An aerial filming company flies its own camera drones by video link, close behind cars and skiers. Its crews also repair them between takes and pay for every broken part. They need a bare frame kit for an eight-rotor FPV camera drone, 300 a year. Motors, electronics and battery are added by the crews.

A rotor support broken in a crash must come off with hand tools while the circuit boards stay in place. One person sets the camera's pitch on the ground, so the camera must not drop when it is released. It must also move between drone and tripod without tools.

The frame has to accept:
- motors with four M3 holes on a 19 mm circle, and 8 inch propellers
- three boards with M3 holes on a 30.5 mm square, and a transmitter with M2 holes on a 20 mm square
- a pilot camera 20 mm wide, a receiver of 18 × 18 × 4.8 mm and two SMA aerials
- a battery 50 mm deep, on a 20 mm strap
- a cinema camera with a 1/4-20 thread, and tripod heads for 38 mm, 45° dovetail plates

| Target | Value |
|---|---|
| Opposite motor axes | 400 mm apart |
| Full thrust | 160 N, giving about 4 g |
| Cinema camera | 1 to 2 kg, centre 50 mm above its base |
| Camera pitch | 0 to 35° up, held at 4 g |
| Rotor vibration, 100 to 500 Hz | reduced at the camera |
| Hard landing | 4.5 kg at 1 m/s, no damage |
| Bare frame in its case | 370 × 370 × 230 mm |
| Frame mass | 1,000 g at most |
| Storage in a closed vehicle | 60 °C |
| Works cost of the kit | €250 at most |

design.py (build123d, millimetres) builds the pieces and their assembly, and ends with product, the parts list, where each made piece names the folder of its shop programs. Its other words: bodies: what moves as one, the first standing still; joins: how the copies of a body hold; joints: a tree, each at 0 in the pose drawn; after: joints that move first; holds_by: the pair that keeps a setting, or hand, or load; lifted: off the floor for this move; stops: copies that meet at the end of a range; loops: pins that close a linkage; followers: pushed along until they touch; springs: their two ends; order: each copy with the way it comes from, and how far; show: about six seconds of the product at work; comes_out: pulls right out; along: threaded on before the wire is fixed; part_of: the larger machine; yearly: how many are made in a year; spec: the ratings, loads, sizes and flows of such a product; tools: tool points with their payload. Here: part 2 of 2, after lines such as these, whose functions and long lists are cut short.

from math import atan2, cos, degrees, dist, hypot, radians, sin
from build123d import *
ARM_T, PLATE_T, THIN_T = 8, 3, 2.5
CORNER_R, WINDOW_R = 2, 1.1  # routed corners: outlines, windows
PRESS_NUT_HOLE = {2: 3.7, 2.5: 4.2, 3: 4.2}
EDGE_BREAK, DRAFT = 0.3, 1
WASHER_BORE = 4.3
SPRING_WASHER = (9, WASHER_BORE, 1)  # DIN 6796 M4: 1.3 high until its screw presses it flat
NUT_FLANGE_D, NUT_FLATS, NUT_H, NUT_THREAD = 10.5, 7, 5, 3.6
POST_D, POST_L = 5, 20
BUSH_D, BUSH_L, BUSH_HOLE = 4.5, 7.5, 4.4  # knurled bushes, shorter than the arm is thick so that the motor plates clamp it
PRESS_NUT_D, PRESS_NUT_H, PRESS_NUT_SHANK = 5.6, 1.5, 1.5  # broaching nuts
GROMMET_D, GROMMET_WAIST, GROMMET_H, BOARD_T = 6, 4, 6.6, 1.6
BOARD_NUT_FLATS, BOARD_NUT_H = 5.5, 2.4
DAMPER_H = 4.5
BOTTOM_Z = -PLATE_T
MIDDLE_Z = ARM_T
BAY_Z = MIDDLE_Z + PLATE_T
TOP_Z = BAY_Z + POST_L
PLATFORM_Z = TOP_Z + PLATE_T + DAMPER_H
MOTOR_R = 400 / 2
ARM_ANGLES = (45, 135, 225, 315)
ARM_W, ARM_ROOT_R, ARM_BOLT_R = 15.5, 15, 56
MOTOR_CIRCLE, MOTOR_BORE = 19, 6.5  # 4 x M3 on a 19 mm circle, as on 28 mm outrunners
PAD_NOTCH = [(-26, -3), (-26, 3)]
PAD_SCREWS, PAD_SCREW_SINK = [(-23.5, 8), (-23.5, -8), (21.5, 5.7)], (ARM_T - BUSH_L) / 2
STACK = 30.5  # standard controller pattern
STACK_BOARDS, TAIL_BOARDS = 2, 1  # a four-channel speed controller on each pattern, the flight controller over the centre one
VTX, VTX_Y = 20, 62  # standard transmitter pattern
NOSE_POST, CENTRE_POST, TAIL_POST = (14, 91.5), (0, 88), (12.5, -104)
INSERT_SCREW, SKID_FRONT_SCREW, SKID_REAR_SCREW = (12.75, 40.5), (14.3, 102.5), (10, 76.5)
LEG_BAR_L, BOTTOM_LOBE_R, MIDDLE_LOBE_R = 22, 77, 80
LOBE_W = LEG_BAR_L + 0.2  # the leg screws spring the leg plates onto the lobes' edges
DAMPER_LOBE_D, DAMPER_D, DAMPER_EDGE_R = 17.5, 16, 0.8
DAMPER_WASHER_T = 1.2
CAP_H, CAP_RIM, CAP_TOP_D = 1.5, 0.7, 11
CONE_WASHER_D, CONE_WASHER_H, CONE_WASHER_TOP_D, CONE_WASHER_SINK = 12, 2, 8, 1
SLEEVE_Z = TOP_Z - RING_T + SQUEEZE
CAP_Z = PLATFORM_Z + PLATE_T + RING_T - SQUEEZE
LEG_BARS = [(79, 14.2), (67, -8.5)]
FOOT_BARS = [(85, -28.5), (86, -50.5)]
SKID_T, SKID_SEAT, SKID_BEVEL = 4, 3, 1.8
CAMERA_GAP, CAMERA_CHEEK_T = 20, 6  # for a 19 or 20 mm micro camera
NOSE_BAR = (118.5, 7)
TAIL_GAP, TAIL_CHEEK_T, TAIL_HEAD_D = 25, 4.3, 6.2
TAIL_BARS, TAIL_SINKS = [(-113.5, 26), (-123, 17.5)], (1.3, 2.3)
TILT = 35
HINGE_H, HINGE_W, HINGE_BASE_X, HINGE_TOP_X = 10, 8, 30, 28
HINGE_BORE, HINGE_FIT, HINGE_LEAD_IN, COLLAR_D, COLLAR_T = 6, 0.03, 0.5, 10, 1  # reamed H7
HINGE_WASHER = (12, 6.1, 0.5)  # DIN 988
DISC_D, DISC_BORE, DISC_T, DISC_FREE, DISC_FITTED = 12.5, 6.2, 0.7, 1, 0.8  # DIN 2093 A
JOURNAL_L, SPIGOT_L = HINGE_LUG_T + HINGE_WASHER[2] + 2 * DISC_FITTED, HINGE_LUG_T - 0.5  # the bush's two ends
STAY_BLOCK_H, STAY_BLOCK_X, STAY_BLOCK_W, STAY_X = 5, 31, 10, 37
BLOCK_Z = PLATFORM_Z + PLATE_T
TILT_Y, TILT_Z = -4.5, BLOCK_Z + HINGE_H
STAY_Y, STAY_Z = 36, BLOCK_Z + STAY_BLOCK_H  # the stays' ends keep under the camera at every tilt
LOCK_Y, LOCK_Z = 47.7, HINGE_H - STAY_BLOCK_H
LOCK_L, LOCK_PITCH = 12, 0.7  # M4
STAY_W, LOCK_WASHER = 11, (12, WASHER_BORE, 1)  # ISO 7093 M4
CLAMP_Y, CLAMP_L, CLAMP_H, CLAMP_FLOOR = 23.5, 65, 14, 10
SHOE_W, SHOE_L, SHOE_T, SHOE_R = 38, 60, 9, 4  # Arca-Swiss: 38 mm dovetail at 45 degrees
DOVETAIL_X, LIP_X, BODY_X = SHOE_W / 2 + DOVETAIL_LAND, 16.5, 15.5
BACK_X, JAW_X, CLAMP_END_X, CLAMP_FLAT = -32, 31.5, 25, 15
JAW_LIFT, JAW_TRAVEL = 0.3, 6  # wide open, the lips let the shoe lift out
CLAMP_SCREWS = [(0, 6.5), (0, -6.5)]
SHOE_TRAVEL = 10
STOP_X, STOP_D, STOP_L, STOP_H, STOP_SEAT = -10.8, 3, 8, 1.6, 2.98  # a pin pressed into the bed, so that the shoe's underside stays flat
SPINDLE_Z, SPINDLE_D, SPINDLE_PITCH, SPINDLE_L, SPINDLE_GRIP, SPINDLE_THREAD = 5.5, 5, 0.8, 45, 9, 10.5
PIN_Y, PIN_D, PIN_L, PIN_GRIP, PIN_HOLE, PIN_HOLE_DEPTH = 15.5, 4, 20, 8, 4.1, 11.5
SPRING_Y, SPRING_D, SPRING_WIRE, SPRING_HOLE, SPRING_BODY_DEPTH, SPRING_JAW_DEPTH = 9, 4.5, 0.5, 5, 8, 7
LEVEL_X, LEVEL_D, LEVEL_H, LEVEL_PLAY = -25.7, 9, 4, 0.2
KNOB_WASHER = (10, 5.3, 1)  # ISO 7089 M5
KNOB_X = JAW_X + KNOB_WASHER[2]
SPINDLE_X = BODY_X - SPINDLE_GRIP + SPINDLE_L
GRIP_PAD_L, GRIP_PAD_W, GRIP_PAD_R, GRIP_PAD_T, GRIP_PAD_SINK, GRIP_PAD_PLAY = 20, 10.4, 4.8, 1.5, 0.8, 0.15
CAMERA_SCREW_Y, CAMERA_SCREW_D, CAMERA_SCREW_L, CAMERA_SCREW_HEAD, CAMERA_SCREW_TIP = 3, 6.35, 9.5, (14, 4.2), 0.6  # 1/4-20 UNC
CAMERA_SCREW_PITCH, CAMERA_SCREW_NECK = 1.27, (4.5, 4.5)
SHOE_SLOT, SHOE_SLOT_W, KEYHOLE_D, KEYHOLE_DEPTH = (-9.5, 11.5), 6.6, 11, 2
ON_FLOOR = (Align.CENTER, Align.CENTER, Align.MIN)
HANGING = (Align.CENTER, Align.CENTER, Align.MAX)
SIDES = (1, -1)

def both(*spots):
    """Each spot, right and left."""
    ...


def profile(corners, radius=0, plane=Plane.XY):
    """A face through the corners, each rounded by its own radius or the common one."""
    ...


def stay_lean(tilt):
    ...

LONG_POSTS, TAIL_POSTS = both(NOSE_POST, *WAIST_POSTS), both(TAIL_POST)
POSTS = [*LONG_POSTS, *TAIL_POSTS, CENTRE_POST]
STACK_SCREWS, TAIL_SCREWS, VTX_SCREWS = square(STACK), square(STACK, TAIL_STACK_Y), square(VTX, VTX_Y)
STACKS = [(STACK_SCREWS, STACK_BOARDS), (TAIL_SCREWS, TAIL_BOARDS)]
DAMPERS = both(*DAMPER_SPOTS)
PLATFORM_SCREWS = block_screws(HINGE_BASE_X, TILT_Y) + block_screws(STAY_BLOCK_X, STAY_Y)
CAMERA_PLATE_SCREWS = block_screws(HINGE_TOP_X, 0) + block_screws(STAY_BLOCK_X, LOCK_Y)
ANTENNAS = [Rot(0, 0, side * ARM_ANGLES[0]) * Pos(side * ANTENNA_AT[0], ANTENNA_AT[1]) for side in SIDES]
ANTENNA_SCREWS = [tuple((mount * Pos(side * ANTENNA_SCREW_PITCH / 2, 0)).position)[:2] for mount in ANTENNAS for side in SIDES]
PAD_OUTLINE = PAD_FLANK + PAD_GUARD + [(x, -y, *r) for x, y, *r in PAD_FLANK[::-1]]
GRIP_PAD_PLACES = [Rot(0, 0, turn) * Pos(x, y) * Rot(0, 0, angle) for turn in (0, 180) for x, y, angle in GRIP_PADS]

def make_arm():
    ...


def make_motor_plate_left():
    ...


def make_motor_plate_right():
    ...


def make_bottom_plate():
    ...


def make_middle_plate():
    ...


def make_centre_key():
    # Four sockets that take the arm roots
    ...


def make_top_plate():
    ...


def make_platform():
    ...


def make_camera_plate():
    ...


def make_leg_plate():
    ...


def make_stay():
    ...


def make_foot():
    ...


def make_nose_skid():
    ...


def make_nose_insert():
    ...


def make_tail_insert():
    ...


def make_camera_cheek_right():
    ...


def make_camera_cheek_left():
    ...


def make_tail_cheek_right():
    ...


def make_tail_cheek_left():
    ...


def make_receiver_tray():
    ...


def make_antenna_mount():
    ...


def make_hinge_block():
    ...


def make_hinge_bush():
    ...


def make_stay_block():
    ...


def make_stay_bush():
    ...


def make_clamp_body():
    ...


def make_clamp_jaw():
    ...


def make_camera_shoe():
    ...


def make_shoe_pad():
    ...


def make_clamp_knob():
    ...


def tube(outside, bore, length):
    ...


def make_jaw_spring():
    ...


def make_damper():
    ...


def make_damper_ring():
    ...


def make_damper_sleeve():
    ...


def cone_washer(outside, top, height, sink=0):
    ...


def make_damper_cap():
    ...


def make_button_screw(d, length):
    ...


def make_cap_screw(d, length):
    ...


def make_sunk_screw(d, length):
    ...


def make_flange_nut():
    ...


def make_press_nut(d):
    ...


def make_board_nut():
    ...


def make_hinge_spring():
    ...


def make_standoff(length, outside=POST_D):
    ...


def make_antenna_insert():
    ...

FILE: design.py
def make_board_grommet():
    with BuildPart() as grommet:
        Cylinder(GROMMET_WAIST / 2, GROMMET_H, align=ON_FLOOR)
        with Locations((0, 0, 0), (0, 0, (GROMMET_H + BOARD_T) / 2)):
            Cylinder(GROMMET_D / 2, (GROMMET_H - BOARD_T) / 2, align=ON_FLOOR)
        Hole(2.9 / 2)
    return grommet.part


def make_bubble_level():
    with BuildPart() as level:
        Cylinder(LEVEL_D / 2, LEVEL_H, align=ON_FLOOR)
        fillet(level.edges().sort_by(Axis.Z)[-1], 0.8)
    return level.part


def make_pin(d, length):
    with BuildPart() as pin:
        Cylinder(d / 2, length, align=ON_FLOOR)
        chamfer(pin.edges().filter_by(GeomType.CIRCLE), d / 10)
    return pin.part


def make_camera_screw():
    head, high = CAMERA_SCREW_HEAD
    neck, neck_l = CAMERA_SCREW_NECK
    with BuildPart() as screw:
        Cylinder(head / 2, high, align=HANGING)
        Cylinder(neck / 2, neck_l, align=ON_FLOOR)
        with Locations((0, 0, neck_l)):
            Cylinder(CAMERA_SCREW_D / 2, CAMERA_SCREW_L - neck_l, align=ON_FLOOR)
        chamfer(screw.edges().sort_by(Axis.Z)[-1], CAMERA_SCREW_TIP)
        with Locations((0, 0, -high)):
            Box(head, 1.8, high, mode=Mode.SUBTRACT)  # coin slot
    return screw.part


# Places

def facing(spot, way):
    """At the spot, with z along the way."""
    return Plane(spot, z_dir=way).location


def upright(spots, z):
    return [Pos(x, y, z) for x, y in spots]


def inverted(spots, z):
    return [Pos(x, y, z) * Rot(180, 0, 0) for x, y in spots]


def outward(x, y, z):
    return [facing((side * x, y, z), (side, 0, 0)) for side in SIDES]


def resting_pose(camera_screw):
    guard = (Rot(0, 0, ARM_ANGLES[2]) * Pos(MOTOR_R, 0) * profile(PAD_OUTLINE + PAD_NOTCH, CORNER_R)).bounding_box().min.Y
    tip = (camera_screw * Pos(0, CAMERA_SCREW_D / 2 - CAMERA_SCREW_TIP, CAMERA_SCREW_L)).position
    pitch = atan2(tip.Z - BAY_Z, tip.Y - guard)
    return Pos(0, 0, BAY_Z * cos(pitch) - guard * sin(pitch)) * Rot(degrees(pitch), 0, 0) * Rot(0, 180, 0)


TILT_AXIS = Pos(0, TILT_Y, TILT_Z) * Rot(TILT, 0, 0)
CLAMP_SEAT = Pos(0, CLAMP_Y, HINGE_H + PLATE_T)
CAMERA_SCREW_SEAT = Pos(0, CAMERA_SCREW_Y, CLAMP_FLOOR + CAMERA_SCREW_HEAD[1])
POSE = resting_pose(TILT_AXIS * CLAMP_SEAT * CAMERA_SCREW_SEAT)
DECK = POSE * TILT_AXIS
CLAMP = DECK * CLAMP_SEAT
CORNERS = [(POSE * Rot(0, 0, angle), inner) for angle, inner in zip(ARM_ANGLES, SIDES * 2)]  # inner: the side toward the centre line
ARMS = [corner if inner > 0 else corner * Pos(0, 0, ARM_T) * Rot(180, 0, 0) for corner, inner in CORNERS]
MOTORS = [arm * Pos(MOTOR_R, 0) for arm in ARMS]
LEG_SIDES = [(corner, side) for corner, inner in CORNERS for side in (-inner, inner)]
STAY_FACE = STAY_X + THIN_T
HINGE_WASHER_X = HINGE_TOP_X - HINGE_W / 2 - HINGE_WASHER[2]
HINGE_NUT_X = HINGE_WASHER_X - 2 * DISC_FITTED
STACK_Z = BAY_Z + PRESS_NUT_H

if __name__ == "__main__":
    arm, motor_plate_left, motor_plate_right = make_arm(), make_motor_plate_left(), make_motor_plate_right()
    leg_plate, foot, nose_insert, antenna_mount = make_leg_plate(), make_foot(), make_nose_insert(), make_antenna_mount()
    damper, damper_ring, damper_sleeve, damper_cap = make_damper(), make_damper_ring(), make_damper_sleeve(), make_damper_cap()
    hinge_block, stay_block, stay, stay_bush = make_hinge_block(), make_stay_block(), make_stay(), make_stay_bush()
    hinge_bush, hinge_washer, hinge_spring = make_hinge_bush(), tube(*HINGE_WASHER), make_hinge_spring()
    shoe_pad, jaw_spring, guide_pin, grommet = make_shoe_pad(), make_jaw_spring(), make_pin(PIN_D, PIN_L), make_board_grommet()
    post, leg_bar, tail_bar, arm_bush = make_standoff(POST_L), make_standoff(LEG_BAR_L), make_standoff(TAIL_GAP), make_standoff(BUSH_L, BUSH_D)
    flange_nut, press_nut, small_press_nut, insert = make_flange_nut(), make_press_nut(3), make_press_nut(2.5), make_antenna_insert()
    transmitter_nut, board_nut = make_press_nut(2), make_board_nut()
    spring_washer, lock_washer, damper_washer = tube(*SPRING_WASHER), tube(*LOCK_WASHER), tube(DAMPER_D, WASHER_BORE, DAMPER_WASHER_T)
    button = {size: make_button_screw(*size) for size in [(2.5, 8), (2.5, 16), (3, 8), (3, 12), (3, 20), (3, 25), (3, 32), (4, LOCK_L), (4, 18)]}
    sunk = {size: make_sunk_screw(*size) for size in [(3, 6), (3, 8), (4, 20)]}
    arm_bolt, damper_screw, head_washer = make_cap_screw(4, 20), make_cap_screw(4, 25), cone_washer(CONE_WASHER_D, CONE_WASHER_TOP_D, CONE_WASHER_H, CONE_WASHER_SINK)

    assembly = Compound(children=[
        POSE * Pos(0, 0, BOTTOM_Z) * make_bottom_plate(),  # Bottom plate-1
        POSE * Pos(0, 0, MIDDLE_Z) * make_middle_plate(),  # Middle plate-1
        POSE * Pos(0, 0, TOP_Z) * make_top_plate(),  # Top plate-1
        POSE * make_centre_key(),  # Centre key-1
        *[place * arm for place in ARMS],  # Arm
        *[motor * Pos(0, 0, ARM_T) * motor_plate_left for motor in MOTORS],  # Motor plate left
        *[motor * Rot(180, 0, 0) * motor_plate_right for motor in MOTORS],  # Motor plate right
        *[motor * place * arm_bush for motor in MOTORS for place in upright(PAD_SCREWS, PAD_SCREW_SINK)],  # Arm insert
        *[motor * place * sunk[3, 6] for motor in MOTORS for place in upright(PAD_SCREWS, BAY_Z - PAD_SCREW_SINK) + inverted(PAD_SCREWS, BOTTOM_Z + PAD_SCREW_SINK)],  # Motor plate screw
        *[corner * Pos(ARM_BOLT_R, 0, BAY_Z) * arm_bolt for corner, _ in CORNERS],  # Arm bolt
        *[corner * Pos(ARM_BOLT_R, 0, BOTTOM_Z) * Rot(180, 0, 0) * flange_nut for corner, _ in CORNERS],  # Arm nut
        *[POSE * place * press_nut for place in upright(STACK_SCREWS + TAIL_SCREWS, BAY_Z) + upright(both(SKID_FRONT_SCREW), 0)],  # Press nut
        *[POSE * place * small_press_nut for place in upright(both(INSERT_SCREW), BAY_Z) + upright(both(SKID_REAR_SCREW), 0)],  # Small press nut
        *[POSE * place * transmitter_nut for place in inverted(VTX_SCREWS, MIDDLE_Z)],  # Transmitter nut
        *[POSE * place * button[3, 32] for place in inverted(STACK_SCREWS, BOTTOM_Z)],  # Board screw
        *[POSE * place * button[3, 25] for place in inverted(TAIL_SCREWS, BOTTOM_Z)],  # Tail insert screw
        *[POSE * place * grommet for spots, boards in STACKS for n in range(boards) for place in upright(spots, STACK_Z + n * GROMMET_H)],  # Board grommet
        *[POSE * place * board_nut for spots, boards in STACKS for place in upright(spots, STACK_Z + boards * GROMMET_H)],  # Board nut
        *[POSE * place * button[2.5, 16] for place in inverted(both(INSERT_SCREW), BOTTOM_Z)],  # Nose insert screw
        *[POSE * place * post for place in upright(POSTS, BAY_Z)],  # Post
        *[POSE * place * button[3, 20] for place in inverted(LONG_POSTS, BOTTOM_Z)],  # Post screw
        *[POSE * place * button[3, 8] for place in inverted(TAIL_POSTS, MIDDLE_Z)],  # Tail post screw
        POSE * Pos(*CENTRE_POST, MIDDLE_Z) * Rot(180, 0, 0) * button[3, 8],  # Centre post screw-1
        *[POSE * place * button[3, 8] for place in upright(POSTS, TOP_Z + PLATE_T)],  # Top plate screw
        POSE * nose_insert,  # Nose insert-1
        POSE * Pos(0, 0, ARM_T) * Rot(0, 180, 0) * nose_insert,  # Nose insert-2
        POSE * make_tail_insert(),  # Tail insert-1
        *[corner * Pos(0, (side * (LOBE_W + THIN_T) + THIN_T) / 2) * Rot(90, 0, 0) * leg_plate for corner, side in LEG_SIDES],  # Leg plate
        *[corner * foot for corner, _ in CORNERS],  # Foot
        *[corner * facing((r, -LEG_BAR_L / 2, z), (0, 1, 0)) * leg_bar for corner, _ in CORNERS for r, z in LEG_BARS + FOOT_BARS],  # Leg standoff
        *[corner * facing((r, side * (LOBE_W / 2 + THIN_T), z), (0, side, 0)) * button[3, 8] for corner, side in LEG_SIDES for r, z in LEG_BARS + FOOT_BARS],  # Leg screw
        POSE * Pos(0, 0, BOTTOM_Z) * Rot(0, 180, 0) * make_nose_skid(),  # Nose skid-1
        *[POSE * place * button[3, 8] for place in inverted(both(SKID_FRONT_SCREW), BOTTOM_Z - SKID_SEAT)],  # Skid front screw
        *[POSE * place * button[2.5, 8] for place in inverted(both(SKID_REAR_SCREW), BOTTOM_Z - SKID_SEAT)],  # Skid rear screw
        POSE * make_camera_cheek_right(),  # Camera cheek right-1
        POSE * make_camera_cheek_left(),  # Camera cheek left-1
        POSE * facing((-CAMERA_GAP / 2, *NOSE_BAR), (1, 0, 0)) * make_standoff(CAMERA_GAP),  # Nose bar-1
        *[POSE * place * button[3, 12] for place in outward(CAMERA_GAP / 2 + CAMERA_CHEEK_T, *NOSE_BAR)],  # Nose bar screw
        POSE * make_tail_cheek_right(),  # Tail cheek right-1
        POSE * make_tail_cheek_left(),  # Tail cheek left-1
        POSE * make_receiver_tray(),  # Receiver tray-1
        *[POSE * facing((-TAIL_GAP / 2, *bar), (1, 0, 0)) * tail_bar for bar in TAIL_BARS],  # Tail bar
        *[POSE * place * button[3, 8] for bar, sink in zip(TAIL_BARS, TAIL_SINKS) for place in outward(TAIL_GAP / 2 + TAIL_CHEEK_T - sink, *bar)],  # Tail bar screw
        *[POSE * Pos(0, 0, TOP_Z) * place * antenna_mount for place in ANTENNAS],  # Antenna mount
        *[POSE * place * insert for place in upright(ANTENNA_SCREWS, TOP_Z)],  # Antenna insert
        *[POSE * place * button[2.5, 8] for place in upright(ANTENNA_SCREWS, TOP_Z + PLATE_T)],  # Antenna screw
        *[POSE * place * damper for place in upright(DAMPERS, PLATFORM_Z - DAMPER_H / 2)],  # Damper
        *[POSE * place * damper_ring for place in upright(DAMPERS, BLOCK_Z) + inverted(DAMPERS, TOP_Z)],  # Damper ring
        *[POSE * place * damper_sleeve for place in upright(DAMPERS, SLEEVE_Z)],  # Damper sleeve
        *[POSE * place * damper_cap for place in upright(DAMPERS, CAP_Z)],  # Damper cap
        *[POSE * place * flange_nut for place in upright(DAMPERS, CAP_Z + CAP_H)],  # Damper nut
        *[POSE * place * damper_washer for place in inverted(DAMPERS, SLEEVE_Z)],  # Damper washer
        *[POSE * place * head_washer for place in inverted(DAMPERS, SLEEVE_Z - DAMPER_WASHER_T)],  # Cone washer
        *[POSE * place * damper_screw for place in inverted(DAMPERS, SLEEVE_Z - DAMPER_WASHER_T - CONE_WASHER_H + CONE_WASHER_SINK)],  # Damper screw
        POSE * Pos(0, 0, BLOCK_Z) * Rot(0, 180, 0) * make_platform(),  # Platform-1
        *[POSE * Pos(side * HINGE_BASE_X, TILT_Y, BLOCK_Z) * Rot(0, 0, 90 + side * 90) * hinge_block for side in SIDES],  # Hinge block
        *[DECK * Pos(side * HINGE_TOP_X, 0, HINGE_H) * Rot(180, 0, 90 - side * 90) * hinge_block for side in SIDES],  # Hinge block
        *[POSE * Pos(side * STAY_BLOCK_X, STAY_Y, BLOCK_Z) * Rot(0, 0, 90 - side * 90) * stay_block for side in SIDES],  # Stay block
        *[DECK * Pos(side * STAY_BLOCK_X, LOCK_Y, HINGE_H) * Rot(180, 0, 90 - side * 90) * stay_block for side in SIDES],  # Stay block
        *[POSE * place * sunk[3, 8] for place in inverted(PLATFORM_SCREWS, PLATFORM_Z)],  # Platform screw
        *[DECK * place * sunk[3, 8] for place in upright(CAMERA_PLATE_SCREWS, HINGE_H + PLATE_T)],  # Camera plate screw
        *[DECK * place * Rot(180, 0, 0) * hinge_bush for place in outward(HINGE_NUT_X + JOURNAL_L + COLLAR_T + SPIGOT_L, 0, 0)],  # Hinge bush
        *[DECK * place * hinge_washer for place in outward(HINGE_WASHER_X, 0, 0)],  # Hinge washer
        *[DECK * place * Rot(flip, 0, 0) * hinge_spring for place in outward(HINGE_NUT_X + DISC_FITTED, 0, 0) for flip in (0, 180)],  # Hinge spring
        *[DECK * place * button[4, 18] for place in outward(HINGE_BASE_X + HINGE_W / 2, 0, 0)],  # Hinge screw
        *[DECK * place * Rot(180, 0, 0) * flange_nut for place in outward(HINGE_NUT_X, 0, 0)],  # Hinge nut
        *[POSE * Pos(side * (STAY_X + THIN_T / 2) - THIN_T / 2, STAY_Y, STAY_Z) * Rot(stay_lean(TILT), 0, 0) * Plane.YZ.location * stay for side in SIDES],  # Stay
        *[DECK * place * stay_bush for place in outward(STAY_X, LOCK_Y, LOCK_Z)],  # Stay bush
        *[POSE * place * stay_bush for place in outward(STAY_X, STAY_Y, STAY_Z)],  # Stay bush
        *[POSE * place * spring_washer for place in outward(STAY_FACE, STAY_Y, STAY_Z)],  # Stay washer
        *[POSE * place * button[4, LOCK_L] for place in outward(STAY_FACE + SPRING_WASHER[2], STAY_Y, STAY_Z)],  # Stay screw
        *[DECK * place * lock_washer for place in outward(STAY_FACE, LOCK_Y, LOCK_Z)],  # Lock washer
        *[DECK * place * spring_washer for place in outward(STAY_FACE + LOCK_WASHER[2], LOCK_Y, LOCK_Z)],  # Lock spring washer
        *[DECK * place * button[4, LOCK_L] for place in outward(STAY_FACE + LOCK_WASHER[2] + SPRING_WASHER[2], LOCK_Y, LOCK_Z)],  # Lock screw
        DECK * Pos(0, 0, HINGE_H) * make_camera_plate(),  # Camera plate-1
        CLAMP * make_clamp_body(),  # Clamp body-1
        *[CLAMP * place * sunk[4, 20] for place in upright(CLAMP_SCREWS, CLAMP_FLOOR - EDGE_BREAK)],  # Clamp mounting screw
        *[CLAMP * place * flange_nut for place in inverted(CLAMP_SCREWS, -PLATE_T)],  # Clamp mounting nut
        CLAMP * Pos(LEVEL_X, 0, CLAMP_H - LEVEL_H) * make_bubble_level(),  # Bubble level-1
        *[CLAMP * facing((BODY_X - PIN_GRIP, side * PIN_Y, SPINDLE_Z), (1, 0, 0)) * guide_pin for side in SIDES],  # Guide pin
        *[CLAMP * facing((BODY_X - SPRING_BODY_DEPTH, side * SPRING_Y, SPINDLE_Z), (1, 0, 0)) * jaw_spring for side in SIDES],  # Jaw spring
        CLAMP * make_clamp_jaw(),  # Clamp jaw-1
        CLAMP * facing((JAW_X, 0, SPINDLE_Z), (1, 0, 0)) * tube(*KNOB_WASHER),  # Knob washer-1
        CLAMP * facing((KNOB_X, 0, SPINDLE_Z), (1, 0, 0)) * make_clamp_knob(),  # Clamp knob-1
        CLAMP * facing((SPINDLE_X, 0, SPINDLE_Z), (1, 0, 0)) * make_cap_screw(SPINDLE_D, SPINDLE_L),  # Clamp spindle-1
        CLAMP * Pos(0, 0, CLAMP_FLOOR) * make_camera_shoe(),  # Camera shoe-1
        *[CLAMP * Pos(0, 0, CLAMP_FLOOR + SHOE_T - GRIP_PAD_SINK) * place * shoe_pad for place in GRIP_PAD_PLACES],  # Shoe pad
        CLAMP * Pos(STOP_X, 0, CLAMP_FLOOR + STOP_H - STOP_L) * make_pin(STOP_D, STOP_L),  # Shoe stop pin-1
        CLAMP * CAMERA_SCREW_SEAT * make_camera_screw(),  # Camera screw-1
    ])


# The product

def at(frame, *spot):
    return list((frame * Pos(*spot)).position)


def way(frame, *direction):
    return list((frame * Pos(*direction)).position - frame.position)


def copies(name, count, batch=0):
    """The names of one batch of so many copies."""
    return [f"{name}-{batch * count + n + 1}" for n in range(count)]


def put(names, frame, direction, travel=40):
    return {"put": [names] if isinstance(names, str) else names, "from": way(frame, *direction), "travel": travel}


def from_each_side(name, travel=30, first=1, sense=1):
    return [put(f"{name}-{first + n}", POSE, (sense * side, 0, 0), travel) for n, side in enumerate(SIDES)]


def made(material, finish, *names):
    return {name: {"folder": name.lower().replace(" ", "_"), "material": material, "finish": finish} for name in names}


def bought(what, *names, finish="stainless steel", **more):
    return {name: {"bought": what, "finish": finish, **more} for name in names}


def tapped(d, pitch, top, start=0):
    return [{"male": False, "d": d, "pitch": pitch, "from": [0, 0, start], "to": [0, 0, top]}]


def press_nuts(d, pitch, name):
    return bought(f"broaching nut M{d} for laminate, knurled shank, hole {PRESS_NUT_HOLE[d]}", name, material="stainless steel", grams=0.3, threads=tapped(d, pitch, PRESS_NUT_H, -PRESS_NUT_SHANK))


def standoffs(length, grams, *names):
    return bought(f"aluminium round spacer M3 x {length}, threaded, outside {POST_D}", *names, finish=BLACK, material="aluminium", grams=grams, threads=tapped(3, 0.5, length))


def arm_steps(k):
    return {"group": f"arm {k + 1}", "steps": [
        {"put": [f"Arm-{k + 1}"]}, put(copies("Arm insert", 3, k), ARMS[k], UP),
        put(f"Motor plate left-{k + 1}", ARMS[k], UP), put(copies("Motor plate screw", 3, 2 * k), ARMS[k], UP),
        put(f"Motor plate right-{k + 1}", ARMS[k], DOWN), put(copies("Motor plate screw", 3, 2 * k + 1), ARMS[k], DOWN)]}


def leg_steps(k):
    corner, inner = CORNERS[k]
    inside, outside = (0, inner, 0), (0, -inner, 0)
    return [{"group": f"leg {k + 1}", "steps": [
                {"put": [f"Leg plate-{2 * k + 1}"]}, put(copies("Leg standoff", 4, k), corner, inside),
                put(copies("Leg screw", 4, 2 * k), corner, outside), put(f"Foot-{k + 1}", corner, inside)]},
            put(f"@leg {k + 1}", corner, outside, 30), put(f"Leg plate-{2 * k + 2}", corner, inside, 10), put(copies("Leg screw", 4, 2 * k + 1), corner, inside, 12)]


def hinge_steps(k):
    outside, inside = (SIDES[k], 0, 0), (-SIDES[k], 0, 0)
    stack = [f"Hinge bush-{k + 1}", f"Hinge block-{k + 3}", f"Hinge washer-{k + 1}", *copies("Hinge spring", 2, k), f"Hinge nut-{k + 1}"]
    return {"group": f"hinge {k + 1}", "steps": [{"put": [f"Hinge block-{k + 1}"]}, put(f"Hinge screw-{k + 1}", POSE, outside), *[put(name, POSE, inside) for name in stack]]}


def damper_steps(n):
    """The washers, sleeve and lower ring go onto the screw first; it is held in place until its nut is on."""
    stack = [f"Cone washer-{n}", f"Damper washer-{n}", f"Damper sleeve-{n}", f"Damper ring-{n + len(DAMPERS)}"]
    return [{"group": f"damper bolt {n}", "steps": [{"put": [f"Damper screw-{n}"]}, *[put(name, POSE, UP) for name in stack]]},
            put(f"@damper bolt {n}", POSE, DOWN), *[put(f"{name}-{n}", POSE, UP) for name in ("Damper ring", "Damper cap", "Damper nut")]]


UP, DOWN, RIGHT, LEFT = (0, 0, 1), (0, 0, -1), (1, 0, 0), (-1, 0, 0)
CARBON_SHEET = "carbon fibre and epoxy sheet, 3K woven 0/90, 55 GPa and 600 MPa or more"  # an arm bends 0.6 mm at full thrust
FILAMENT = "PETG"
ALUMINIUM, BRONZE = "aluminium 6061-T6", "phosphor bronze"
CARBON, RED, BLACK = "#3d3e42 plastic", "#ee2a2e plastic", "black anodised"
KNOB_OPEN = 360 * JAW_TRAVEL / SPINDLE_PITCH
PIVOT_LOCK_OUT = 360 * (LOCK_L - SPRING_WASHER[2] - THIN_T) / LOCK_PITCH
LOCK_OUT = PIVOT_LOCK_OUT - 360 * LOCK_WASHER[2] / LOCK_PITCH
LOCKS_OPEN = dict.fromkeys(("right lock", "left lock", "right pivot lock", "left pivot lock"), 180)
CAMERA_KG, FULL_THRUST_G = 2, 4
ARM_THRUST = 40  # newtons from a coaxial pair of 8 inch rotors
MIDDLE_NUTS = copies("Press nut", 8) + copies("Small press nut", 2)
HANDS = list(zip(("right", "left"), SIDES))

product = {
    "name": "FPV cinelifter carbon frame kit, 400 mm",
    "yearly": 300,
    "part_of": "eight-rotor camera drone",
    "pieces": {
        **made(CARBON_SHEET, CARBON, "Bottom plate", "Middle plate", "Top plate", "Centre key", "Arm", "Motor plate left", "Motor plate right", "Leg plate", "Platform", "Camera plate", "Stay"),
        **made("TPU", RED, "Foot"),  # 95 Shore A, 110 N/mm each: they stop 4.5 kg from 1 m/s in 3 mm, with 350 N a leg
        **made(FILAMENT, RED, "Nose skid", "Nose insert", "Tail insert", "Camera cheek right", "Camera cheek left", "Tail cheek right", "Tail cheek left", "Receiver tray", "Antenna mount"),
        **made(ALUMINIUM, BLACK, "Hinge block", "Stay block", "Clamp body", "Clamp jaw", "Camera shoe"),
        **made(ALUMINIUM, "aluminium", "Clamp knob", "Damper cap", "Damper sleeve", "Stay bush"),
        **made(BRONZE, "bronze", "Hinge bush"),
        **made("silicone", "black rubber", "Damper", "Damper ring"),
        **made("rubber EPDM", "dark grey rubber", "Shoe pad"),
        **made("stainless steel 304", "stainless steel", "Jaw spring"),
        # Every screw without a lock nut or a locking patch takes medium thread lock, except the camera screw
        **bought("ISO7380 M2.5x8", "Skid rear screw", "Antenna screw"),
        **bought("ISO7380 M2.5x16", "Nose insert screw"),
        **bought("ISO7380 M3x8", "Tail post screw", "Centre post screw", "Top plate screw", "Leg screw", "Skid front screw", "Tail bar screw"),
        **bought("ISO7380 M3x12", "Nose bar screw"),
        **bought("ISO7380 M3x20", "Post screw"),
        **bought("ISO7380 M3x25", "Tail insert screw"),
        **bought("ISO7380 M3x32", "Board screw"),
        **bought(f"ISO7380 M4x{LOCK_L} with nylon locking patch", "Stay screw", "Lock screw"),
        **bought("ISO7380 M4x18", "Hinge screw"),
        **bought("ISO10642 M3x6", "Motor plate screw", finish="blackened steel"),
        **bought("ISO10642 M3x8", "Platform screw", "Camera plate screw"),
        **bought("ISO10642 M4x20", "Clamp mounting screw", finish="blackened steel"),
        **bought("ISO4762 M4x20", "Arm bolt"),
        **bought("ISO4762 M4x25", "Damper screw"),
        **bought(f"socket cap screw M5 x {SPINDLE_L}, threaded up to the head", "Clamp spindle", material="stainless steel", grams=7.3,
                 threads=[{"male": True, "d": SPINDLE_D, "pitch": SPINDLE_PITCH, "from": [0, 0, 0], "to": [0, 0, -SPINDLE_L]}]),
        **bought("shim ring 6 x 12 x 0.5, steel, DIN 988", "Hinge washer", finish="steel", material="steel strip, cold rolled", grams=0.33),
        **bought("disc spring DIN 2093 A, 12.5 x 6.2 x 0.7, 660 N", "Hinge spring", finish="phosphated, dark grey", material="spring steel 51CrV4", grams=0.51, flexible=True),
        **bought("conical spring washer M4, DIN 6796", "Stay washer", "Lock spring washer", material="stainless spring steel", grams=0.4),
        **bought("large washer M4 x 12 x 1, ISO 7093", "Lock washer", material="stainless steel", grams=0.8),
        **bought("ISO7089 M5", "Knob washer"),
        **bought("ISO2338 4x20", "Guide pin"),
        **bought("ISO2338 3x8", "Shoe stop pin"),
        **press_nuts(3, 0.5, "Press nut"),
        **press_nuts(2.5, 0.45, "Small press nut"),
        **press_nuts(2, 0.4, "Transmitter nut"),
        **bought("nylon hexagon nut M3", "Board nut", finish="black plastic", material="nylon", grams=0.05, threads=tapped(3, 0.5, BOARD_NUT_H)),
        **bought("INSERT M2.5x4", "Antenna insert", finish="brass"),
        **bought("flanged nylon-insert lock nut M4", "Damper nut", "Hinge nut", "Clamp mounting nut", material="stainless steel", grams=1.3, threads=tapped(4, 0.7, NUT_THREAD)),
        **bought("flanged nylon-insert lock nut M4, black", "Arm nut", finish="blackened steel", material="steel", grams=1.3, threads=tapped(4, 0.7, NUT_THREAD)),
        **bought("aluminium cone washer M4 x 12", "Cone washer", finish=BLACK, material="aluminium", grams=0.4),
        **bought(f"penny washer M4 x {DAMPER_D} x {DAMPER_WASHER_T}", "Damper washer", material="stainless steel", grams=1.8),
        **bought(f"knurled threaded insert M3 x {BUSH_L}, outside {BUSH_D}", "Arm insert", material="stainless steel", grams=0.6, threads=tapped(3, 0.5, BUSH_L)),
        **standoffs(POST_L, 0.7, "Post", "Nose bar"),
        **standoffs(LEG_BAR_L, 0.8, "Leg standoff"),
        **standoffs(TAIL_GAP, 0.9, "Tail bar"),
        **bought(f"silicone board grommet M3 x {GROMMET_H}", "Board grommet", finish="black rubber", material="silicone", grams=0.1),
        **bought("round bubble level 9 x 4", "Bubble level", finish="#b9e060 plastic", material="acrylic", grams=0.3),
        **bought("captive camera screw 1/4-20 UNC, necked, coin slot", "Camera screw", material="stainless steel", grams=5.5, hosted=True,
                 threads=[{"male": True, "d": CAMERA_SCREW_D, "pitch": CAMERA_SCREW_PITCH, "from": [0, 0, CAMERA_SCREW_NECK[1]], "to": [0, 0, CAMERA_SCREW_L]}]),
    },
    "bodies": {
        "frame": ["Bottom plate-1"],
        "camera plate": ["Camera plate-1", *copies("Hinge block", 2, 1), *copies("Stay block", 2, 1), *copies("Camera plate screw", 8), *copies("Stay bush", 2), *copies("Lock washer", 2),
                         *copies("Lock spring washer", 2), "Clamp body-1", *copies("Clamp mounting screw", 2), *copies("Clamp mounting nut", 2), "Bubble level-1", *copies("Guide pin", 2),
                         *copies("Jaw spring", 2), "Clamp spindle-1", "Shoe stop pin-1"],
        "right stay": ["Stay-1"], "left stay": ["Stay-2"],
        "right lock": ["Lock screw-1"], "left lock": ["Lock screw-2"],
        "right pivot lock": ["Stay screw-1"], "left pivot lock": ["Stay screw-2"],
        "knob": ["Clamp knob-1"],
        "jaw": ["Clamp jaw-1", "Knob washer-1"],
        "shoe": ["Camera shoe-1", *copies("Shoe pad", 6)],
        "camera screw": ["Camera screw-1"],
    },
    "joins": [
        *[[name, f"Arm-{k + 1}", "press"] for k in range(4) for name in copies("Arm insert", 3, k)],
        *[[name, "Middle plate-1", "press"] for name in MIDDLE_NUTS + copies("Transmitter nut", 4)],
        *[[name, "Bottom plate-1", "press"] for name in copies("Press nut", 2, 4) + copies("Small press nut", 2, 1)],
        *[[name, f"Antenna mount-{k + 1}", "press"] for k in range(2) for name in copies("Antenna insert", 2, k)],  # melted in with a hot tip
        *[[*pair, "press"] for pair in zip(copies("Board grommet", 12), STACK_BOARDS * copies("Board screw", 4) + copies("Tail insert screw", 4))],
        *[[name, "Clamp body-1", "press"] for name in [*copies("Guide pin", 2), "Shoe stop pin-1"]],
        *[[name, "Camera shoe-1", "glue"] for name in copies("Shoe pad", 6)],
        ["Bubble level-1", "Clamp body-1", "glue"],
        ["Clamp spindle-1", "Clamp body-1", "glue"],  # screwed in with permanent thread lock
    ],
    # The frame is sold without motors or electrics: every joint is set by hand.
    "joints": [
        {"name": "tilt", "type": "hinge", "on": "frame", "moves": "camera plate", "at": at(DECK, HINGE_TOP_X, 0, 0), "axis": way(POSE, *RIGHT), "range": [-TILT, 0],
         "after": LOCKS_OPEN, "holds_by": ["Stay-1", "Stay block-3"], "lifted": True},
        *[{"name": f"{hand} stay", "type": "hinge", "on": "frame", "moves": f"{hand} stay", "at": at(POSE, side * STAY_X, STAY_Y, STAY_Z), "axis": way(POSE, *RIGHT)} for hand, side in HANDS],  # led by the tilt
        *[{"name": f"{hand} lock", "type": "screw", "on": "camera plate", "moves": f"{hand} lock", "at": at(DECK, side * STAY_X, LOCK_Y, LOCK_Z), "axis": way(POSE, side, 0, 0),
           "pitch": LOCK_PITCH, "range": [0, LOCK_OUT], "comes_out": True} for hand, side in HANDS],
        *[{"name": f"{hand} pivot lock", "type": "screw", "on": "frame", "moves": f"{hand} pivot lock", "at": at(POSE, side * STAY_X, STAY_Y, STAY_Z), "axis": way(POSE, side, 0, 0),
           "pitch": LOCK_PITCH, "range": [0, PIVOT_LOCK_OUT], "comes_out": True} for hand, side in HANDS],
        {"name": "knob", "type": "screw", "on": "camera plate", "moves": "knob", "at": at(CLAMP, KNOB_X, 0, SPINDLE_Z), "axis": way(CLAMP, *RIGHT), "pitch": SPINDLE_PITCH, "range": [0, KNOB_OPEN]},
        {"name": "jaw", "type": "slide", "on": "camera plate", "moves": "jaw", "at": at(CLAMP, LIP_X, 0, SPINDLE_Z), "axis": way(CLAMP, *RIGHT), "range": [0, JAW_TRAVEL]},
        {"name": "shoe", "type": "slide", "on": "camera plate", "moves": "shoe", "at": at(CLAMP, 0, 0, CLAMP_FLOOR), "axis": way(CLAMP, 0, 1, 0), "range": [-SHOE_TRAVEL, SHOE_TRAVEL],
         "after": {"knob": 90}, "holds_by": ["Clamp knob-1", "Knob washer-1"], "lifted": True},  # the knob presses the jaw onto the dovetail; wide open, the shoe also lifts out
        {"name": "camera screw", "type": "turn-slide", "on": "shoe", "moves": "camera screw", "at": at(CLAMP * CAMERA_SCREW_SEAT, 0, 0, 0), "axis": way(CLAMP, 0, 1, 0), "about": way(CLAMP, *UP),
         "range": [SHOE_SLOT[0] - CAMERA_SCREW_Y, SHOE_SLOT[1] - CAMERA_SCREW_Y], "holds_by": "hand", "lifted": True},  # loose until it is tightened into a camera
    ],
    "loops": [{"type": "slot", "between": [f"{hand} stay", "camera plate"], "at": at(DECK, side * (STAY_X + THIN_T / 2), LOCK_Y, LOCK_Z), "axis": way(POSE, *RIGHT),
               "along": way(POSE * Rot(stay_lean(TILT), 0, 0), *UP)} for hand, side in HANDS],
    "followers": [{"joint": "jaw", "between": ["Knob washer-1", "Clamp knob-1"], "toward": 1}],
    "springs": [{"copy": f"Jaw spring-{n + 1}", "from": ["camera plate", at(CLAMP, BODY_X - SPRING_BODY_DEPTH, side * SPRING_Y, SPINDLE_Z)],
                 "to": ["jaw", at(CLAMP, LIP_X + SPRING_JAW_DEPTH, side * SPRING_Y, SPINDLE_Z)]} for n, side in enumerate(SIDES)],

    "stops": [
        *[{"joint": "tilt", "at": end, "between": [f"Stay bush-{n}", f"Stay-{n}"]} for end in (0, -TILT) for n in (1, 2)],
        {"joint": "knob", "at": KNOB_OPEN, "between": ["Clamp knob-1", "Clamp spindle-1"]},
        *[{"joint": "shoe", "at": end, "between": ["Shoe stop pin-1", "Camera shoe-1"]} for end in (-SHOE_TRAVEL, SHOE_TRAVEL)],
    ],
    "order": [
        {"put": ["Bottom plate-1"]},
        put(copies("Press nut", 2, 4) + copies("Small press nut", 2, 1), POSE, UP),
        put(["Centre key-1", "Tail insert-1", *copies("Nose insert", 2)], POSE, UP),
        *[step for k in range(4) for step in (arm_steps(k), put(f"@arm {k + 1}", POSE, UP))],
        {"group": "middle plate", "steps": [{"put": ["Middle plate-1"]}, put(MIDDLE_NUTS, POSE, UP), put(copies("Transmitter nut", 4), POSE, DOWN)]},
        put("@middle plate", POSE, UP),
        put(copies("Board screw", 4) + copies("Tail insert screw", 4) + copies("Nose insert screw", 2), POSE, DOWN),
        put(copies("Arm bolt", 4), POSE, UP), put(copies("Arm nut", 4), POSE, DOWN),
        put(copies("Post", len(POSTS)), POSE, UP), put([*copies("Post screw", 6), *copies("Tail post screw", 2), "Centre post screw-1"], POSE, DOWN),
        *[put(copies("Board grommet", 4, k), POSE, UP) for k in range(STACK_BOARDS + TAIL_BOARDS)], put(copies("Board nut", 8), POSE, UP),
        *[step for k in range(4) for step in leg_steps(k)],
        put("Nose skid-1", POSE, DOWN), put(copies("Skid front screw", 2) + copies("Skid rear screw", 2), POSE, DOWN),
        {"group": "camera mount", "steps": [{"put": ["Nose bar-1"]}, put("Camera cheek right-1", POSE, RIGHT), put("Camera cheek left-1", POSE, LEFT), *from_each_side("Nose bar screw")]},
        put("@camera mount", POSE, UP),
        {"group": "receiver mount", "steps": [{"put": ["Receiver tray-1"]}, put(copies("Tail bar", 2), POSE, RIGHT), put("Tail cheek right-1", POSE, RIGHT), put("Tail cheek left-1", POSE, LEFT),
                                              *from_each_side("Tail bar screw"), *from_each_side("Tail bar screw", first=3)]},
        put("@receiver mount", POSE, UP),
        *[{"group": f"antenna mount {k + 1}", "steps": [{"put": [f"Antenna mount-{k + 1}"]}, put(copies("Antenna insert", 2, k), POSE, UP)]} for k in range(2)],
        hinge_steps(0), hinge_steps(1),
        {"group": "platform", "steps": [
            {"put": ["Platform-1"]}, put("@hinge 1", POSE, UP), put("@hinge 2", POSE, UP), put(copies("Stay block", 2), POSE, UP), put(copies("Platform screw", 8), POSE, DOWN)]},
        {"group": "top plate", "steps": [
            {"put": ["Top plate-1"]}, put("@antenna mount 1", POSE, DOWN), put("@antenna mount 2", POSE, DOWN), put(copies("Antenna screw", 4), POSE, UP),
            put(copies("Damper", 6), POSE, UP), put("@platform", POSE, UP), *[step for n in range(len(DAMPERS)) for step in damper_steps(n + 1)]]},
        put("@top plate", POSE, UP), put(copies("Top plate screw", len(POSTS)), POSE, UP),
        {"group": "camera plate", "steps": [{"put": ["Camera plate-1"]}, put(copies("Stay block", 2, 1), DECK, DOWN), put(copies("Camera plate screw", 4, 1), DECK, UP)]},
        put("@camera plate", DECK, UP), put(copies("Camera plate screw", 4), DECK, UP),
        {"group": "clamp body", "steps": [{"put": ["Clamp body-1"]}, put(copies("Guide pin", 2), CLAMP, RIGHT), put("Shoe stop pin-1", CLAMP, UP), put("Bubble level-1", CLAMP, UP)]},
        put("@clamp body", DECK, UP), put(copies("Clamp mounting screw", 2), DECK, UP), put(copies("Clamp mounting nut", 2), DECK, DOWN, 12),
        {"group": "shoe", "steps": [
            {"put": ["Camera shoe-1"]}, put(copies("Shoe pad", 6), CLAMP, UP),
            {"put": ["Camera screw-1"], "path": [way(CLAMP, 0, SHOE_SLOT[0] - CAMERA_SCREW_Y, 0), way(CLAMP, 0, 0, -30)]}]},
        {"put": ["@shoe"], "path": [way(CLAMP, 3, 0, 0), way(CLAMP, 0, 0, 30)]},
        put(copies("Jaw spring", 2), CLAMP, RIGHT), put("Clamp jaw-1", CLAMP, RIGHT),
        put("Knob washer-1", CLAMP, RIGHT), put("Clamp knob-1", CLAMP, RIGHT), put("Clamp spindle-1", CLAMP, RIGHT, 60),
        *from_each_side("Stay"), *from_each_side("Stay bush", first=3),
        *[step for name in ("Stay washer", "Stay screw", "Stay bush", "Lock washer", "Lock spring washer", "Lock screw") for step in from_each_side(name)],
    ],
    "show": [
        {"move": LOCKS_OPEN, "seconds": 0.5},
        {"move": {"tilt": -TILT}, "seconds": 1.2},
        {"move": {"knob": KNOB_OPEN / 2}, "seconds": 0.8},
        {"move": {"shoe": -SHOE_TRAVEL, "camera screw.turn": 360}, "seconds": 0.6},
        {"move": {"shoe": SHOE_TRAVEL}, "seconds": 0.7},
        {"move": {"shoe": 0}, "seconds": 0.4},
        {"move": {"knob": 0}, "seconds": 0.7},
        {"move": {"tilt": 0}, "seconds": 1.2},
        {"move": dict.fromkeys(LOCKS_OPEN, 0), "seconds": 0.4},
    ],
    "tools": [{"on": "Camera shoe-1", "at": at(CLAMP, 0, 0, CLAMP_FLOOR + SHOE_T), "payload_kg": CAMERA_KG}],
    "spec": {
        "grams": 970,
        "mates": [["Motor plate left-1", f"PCD {MOTOR_CIRCLE}"], ["Motor plate right-1", f"PCD {MOTOR_CIRCLE}"], ["Middle plate-1", f"holes {STACK}"], ["Middle plate-1", f"holes {VTX}"],
                  ["Camera screw-1", "1/4-20"]],
        "loads": [{"on": "Camera shoe-1", "newtons": 10 * CAMERA_KG * FULL_THRUST_G, "way": way(POSE, *DOWN)},
                  {"on": "Arm-1", "newtons": ARM_THRUST, "way": way(POSE, *UP), "at": at(MOTORS[0], 0, 0, ARM_T / 2)}],
        "work": [{"drive": "knob", "by": "finger", "out": "jaw", "travel": JAW_TRAVEL, "newtons": 500}],
    },
}
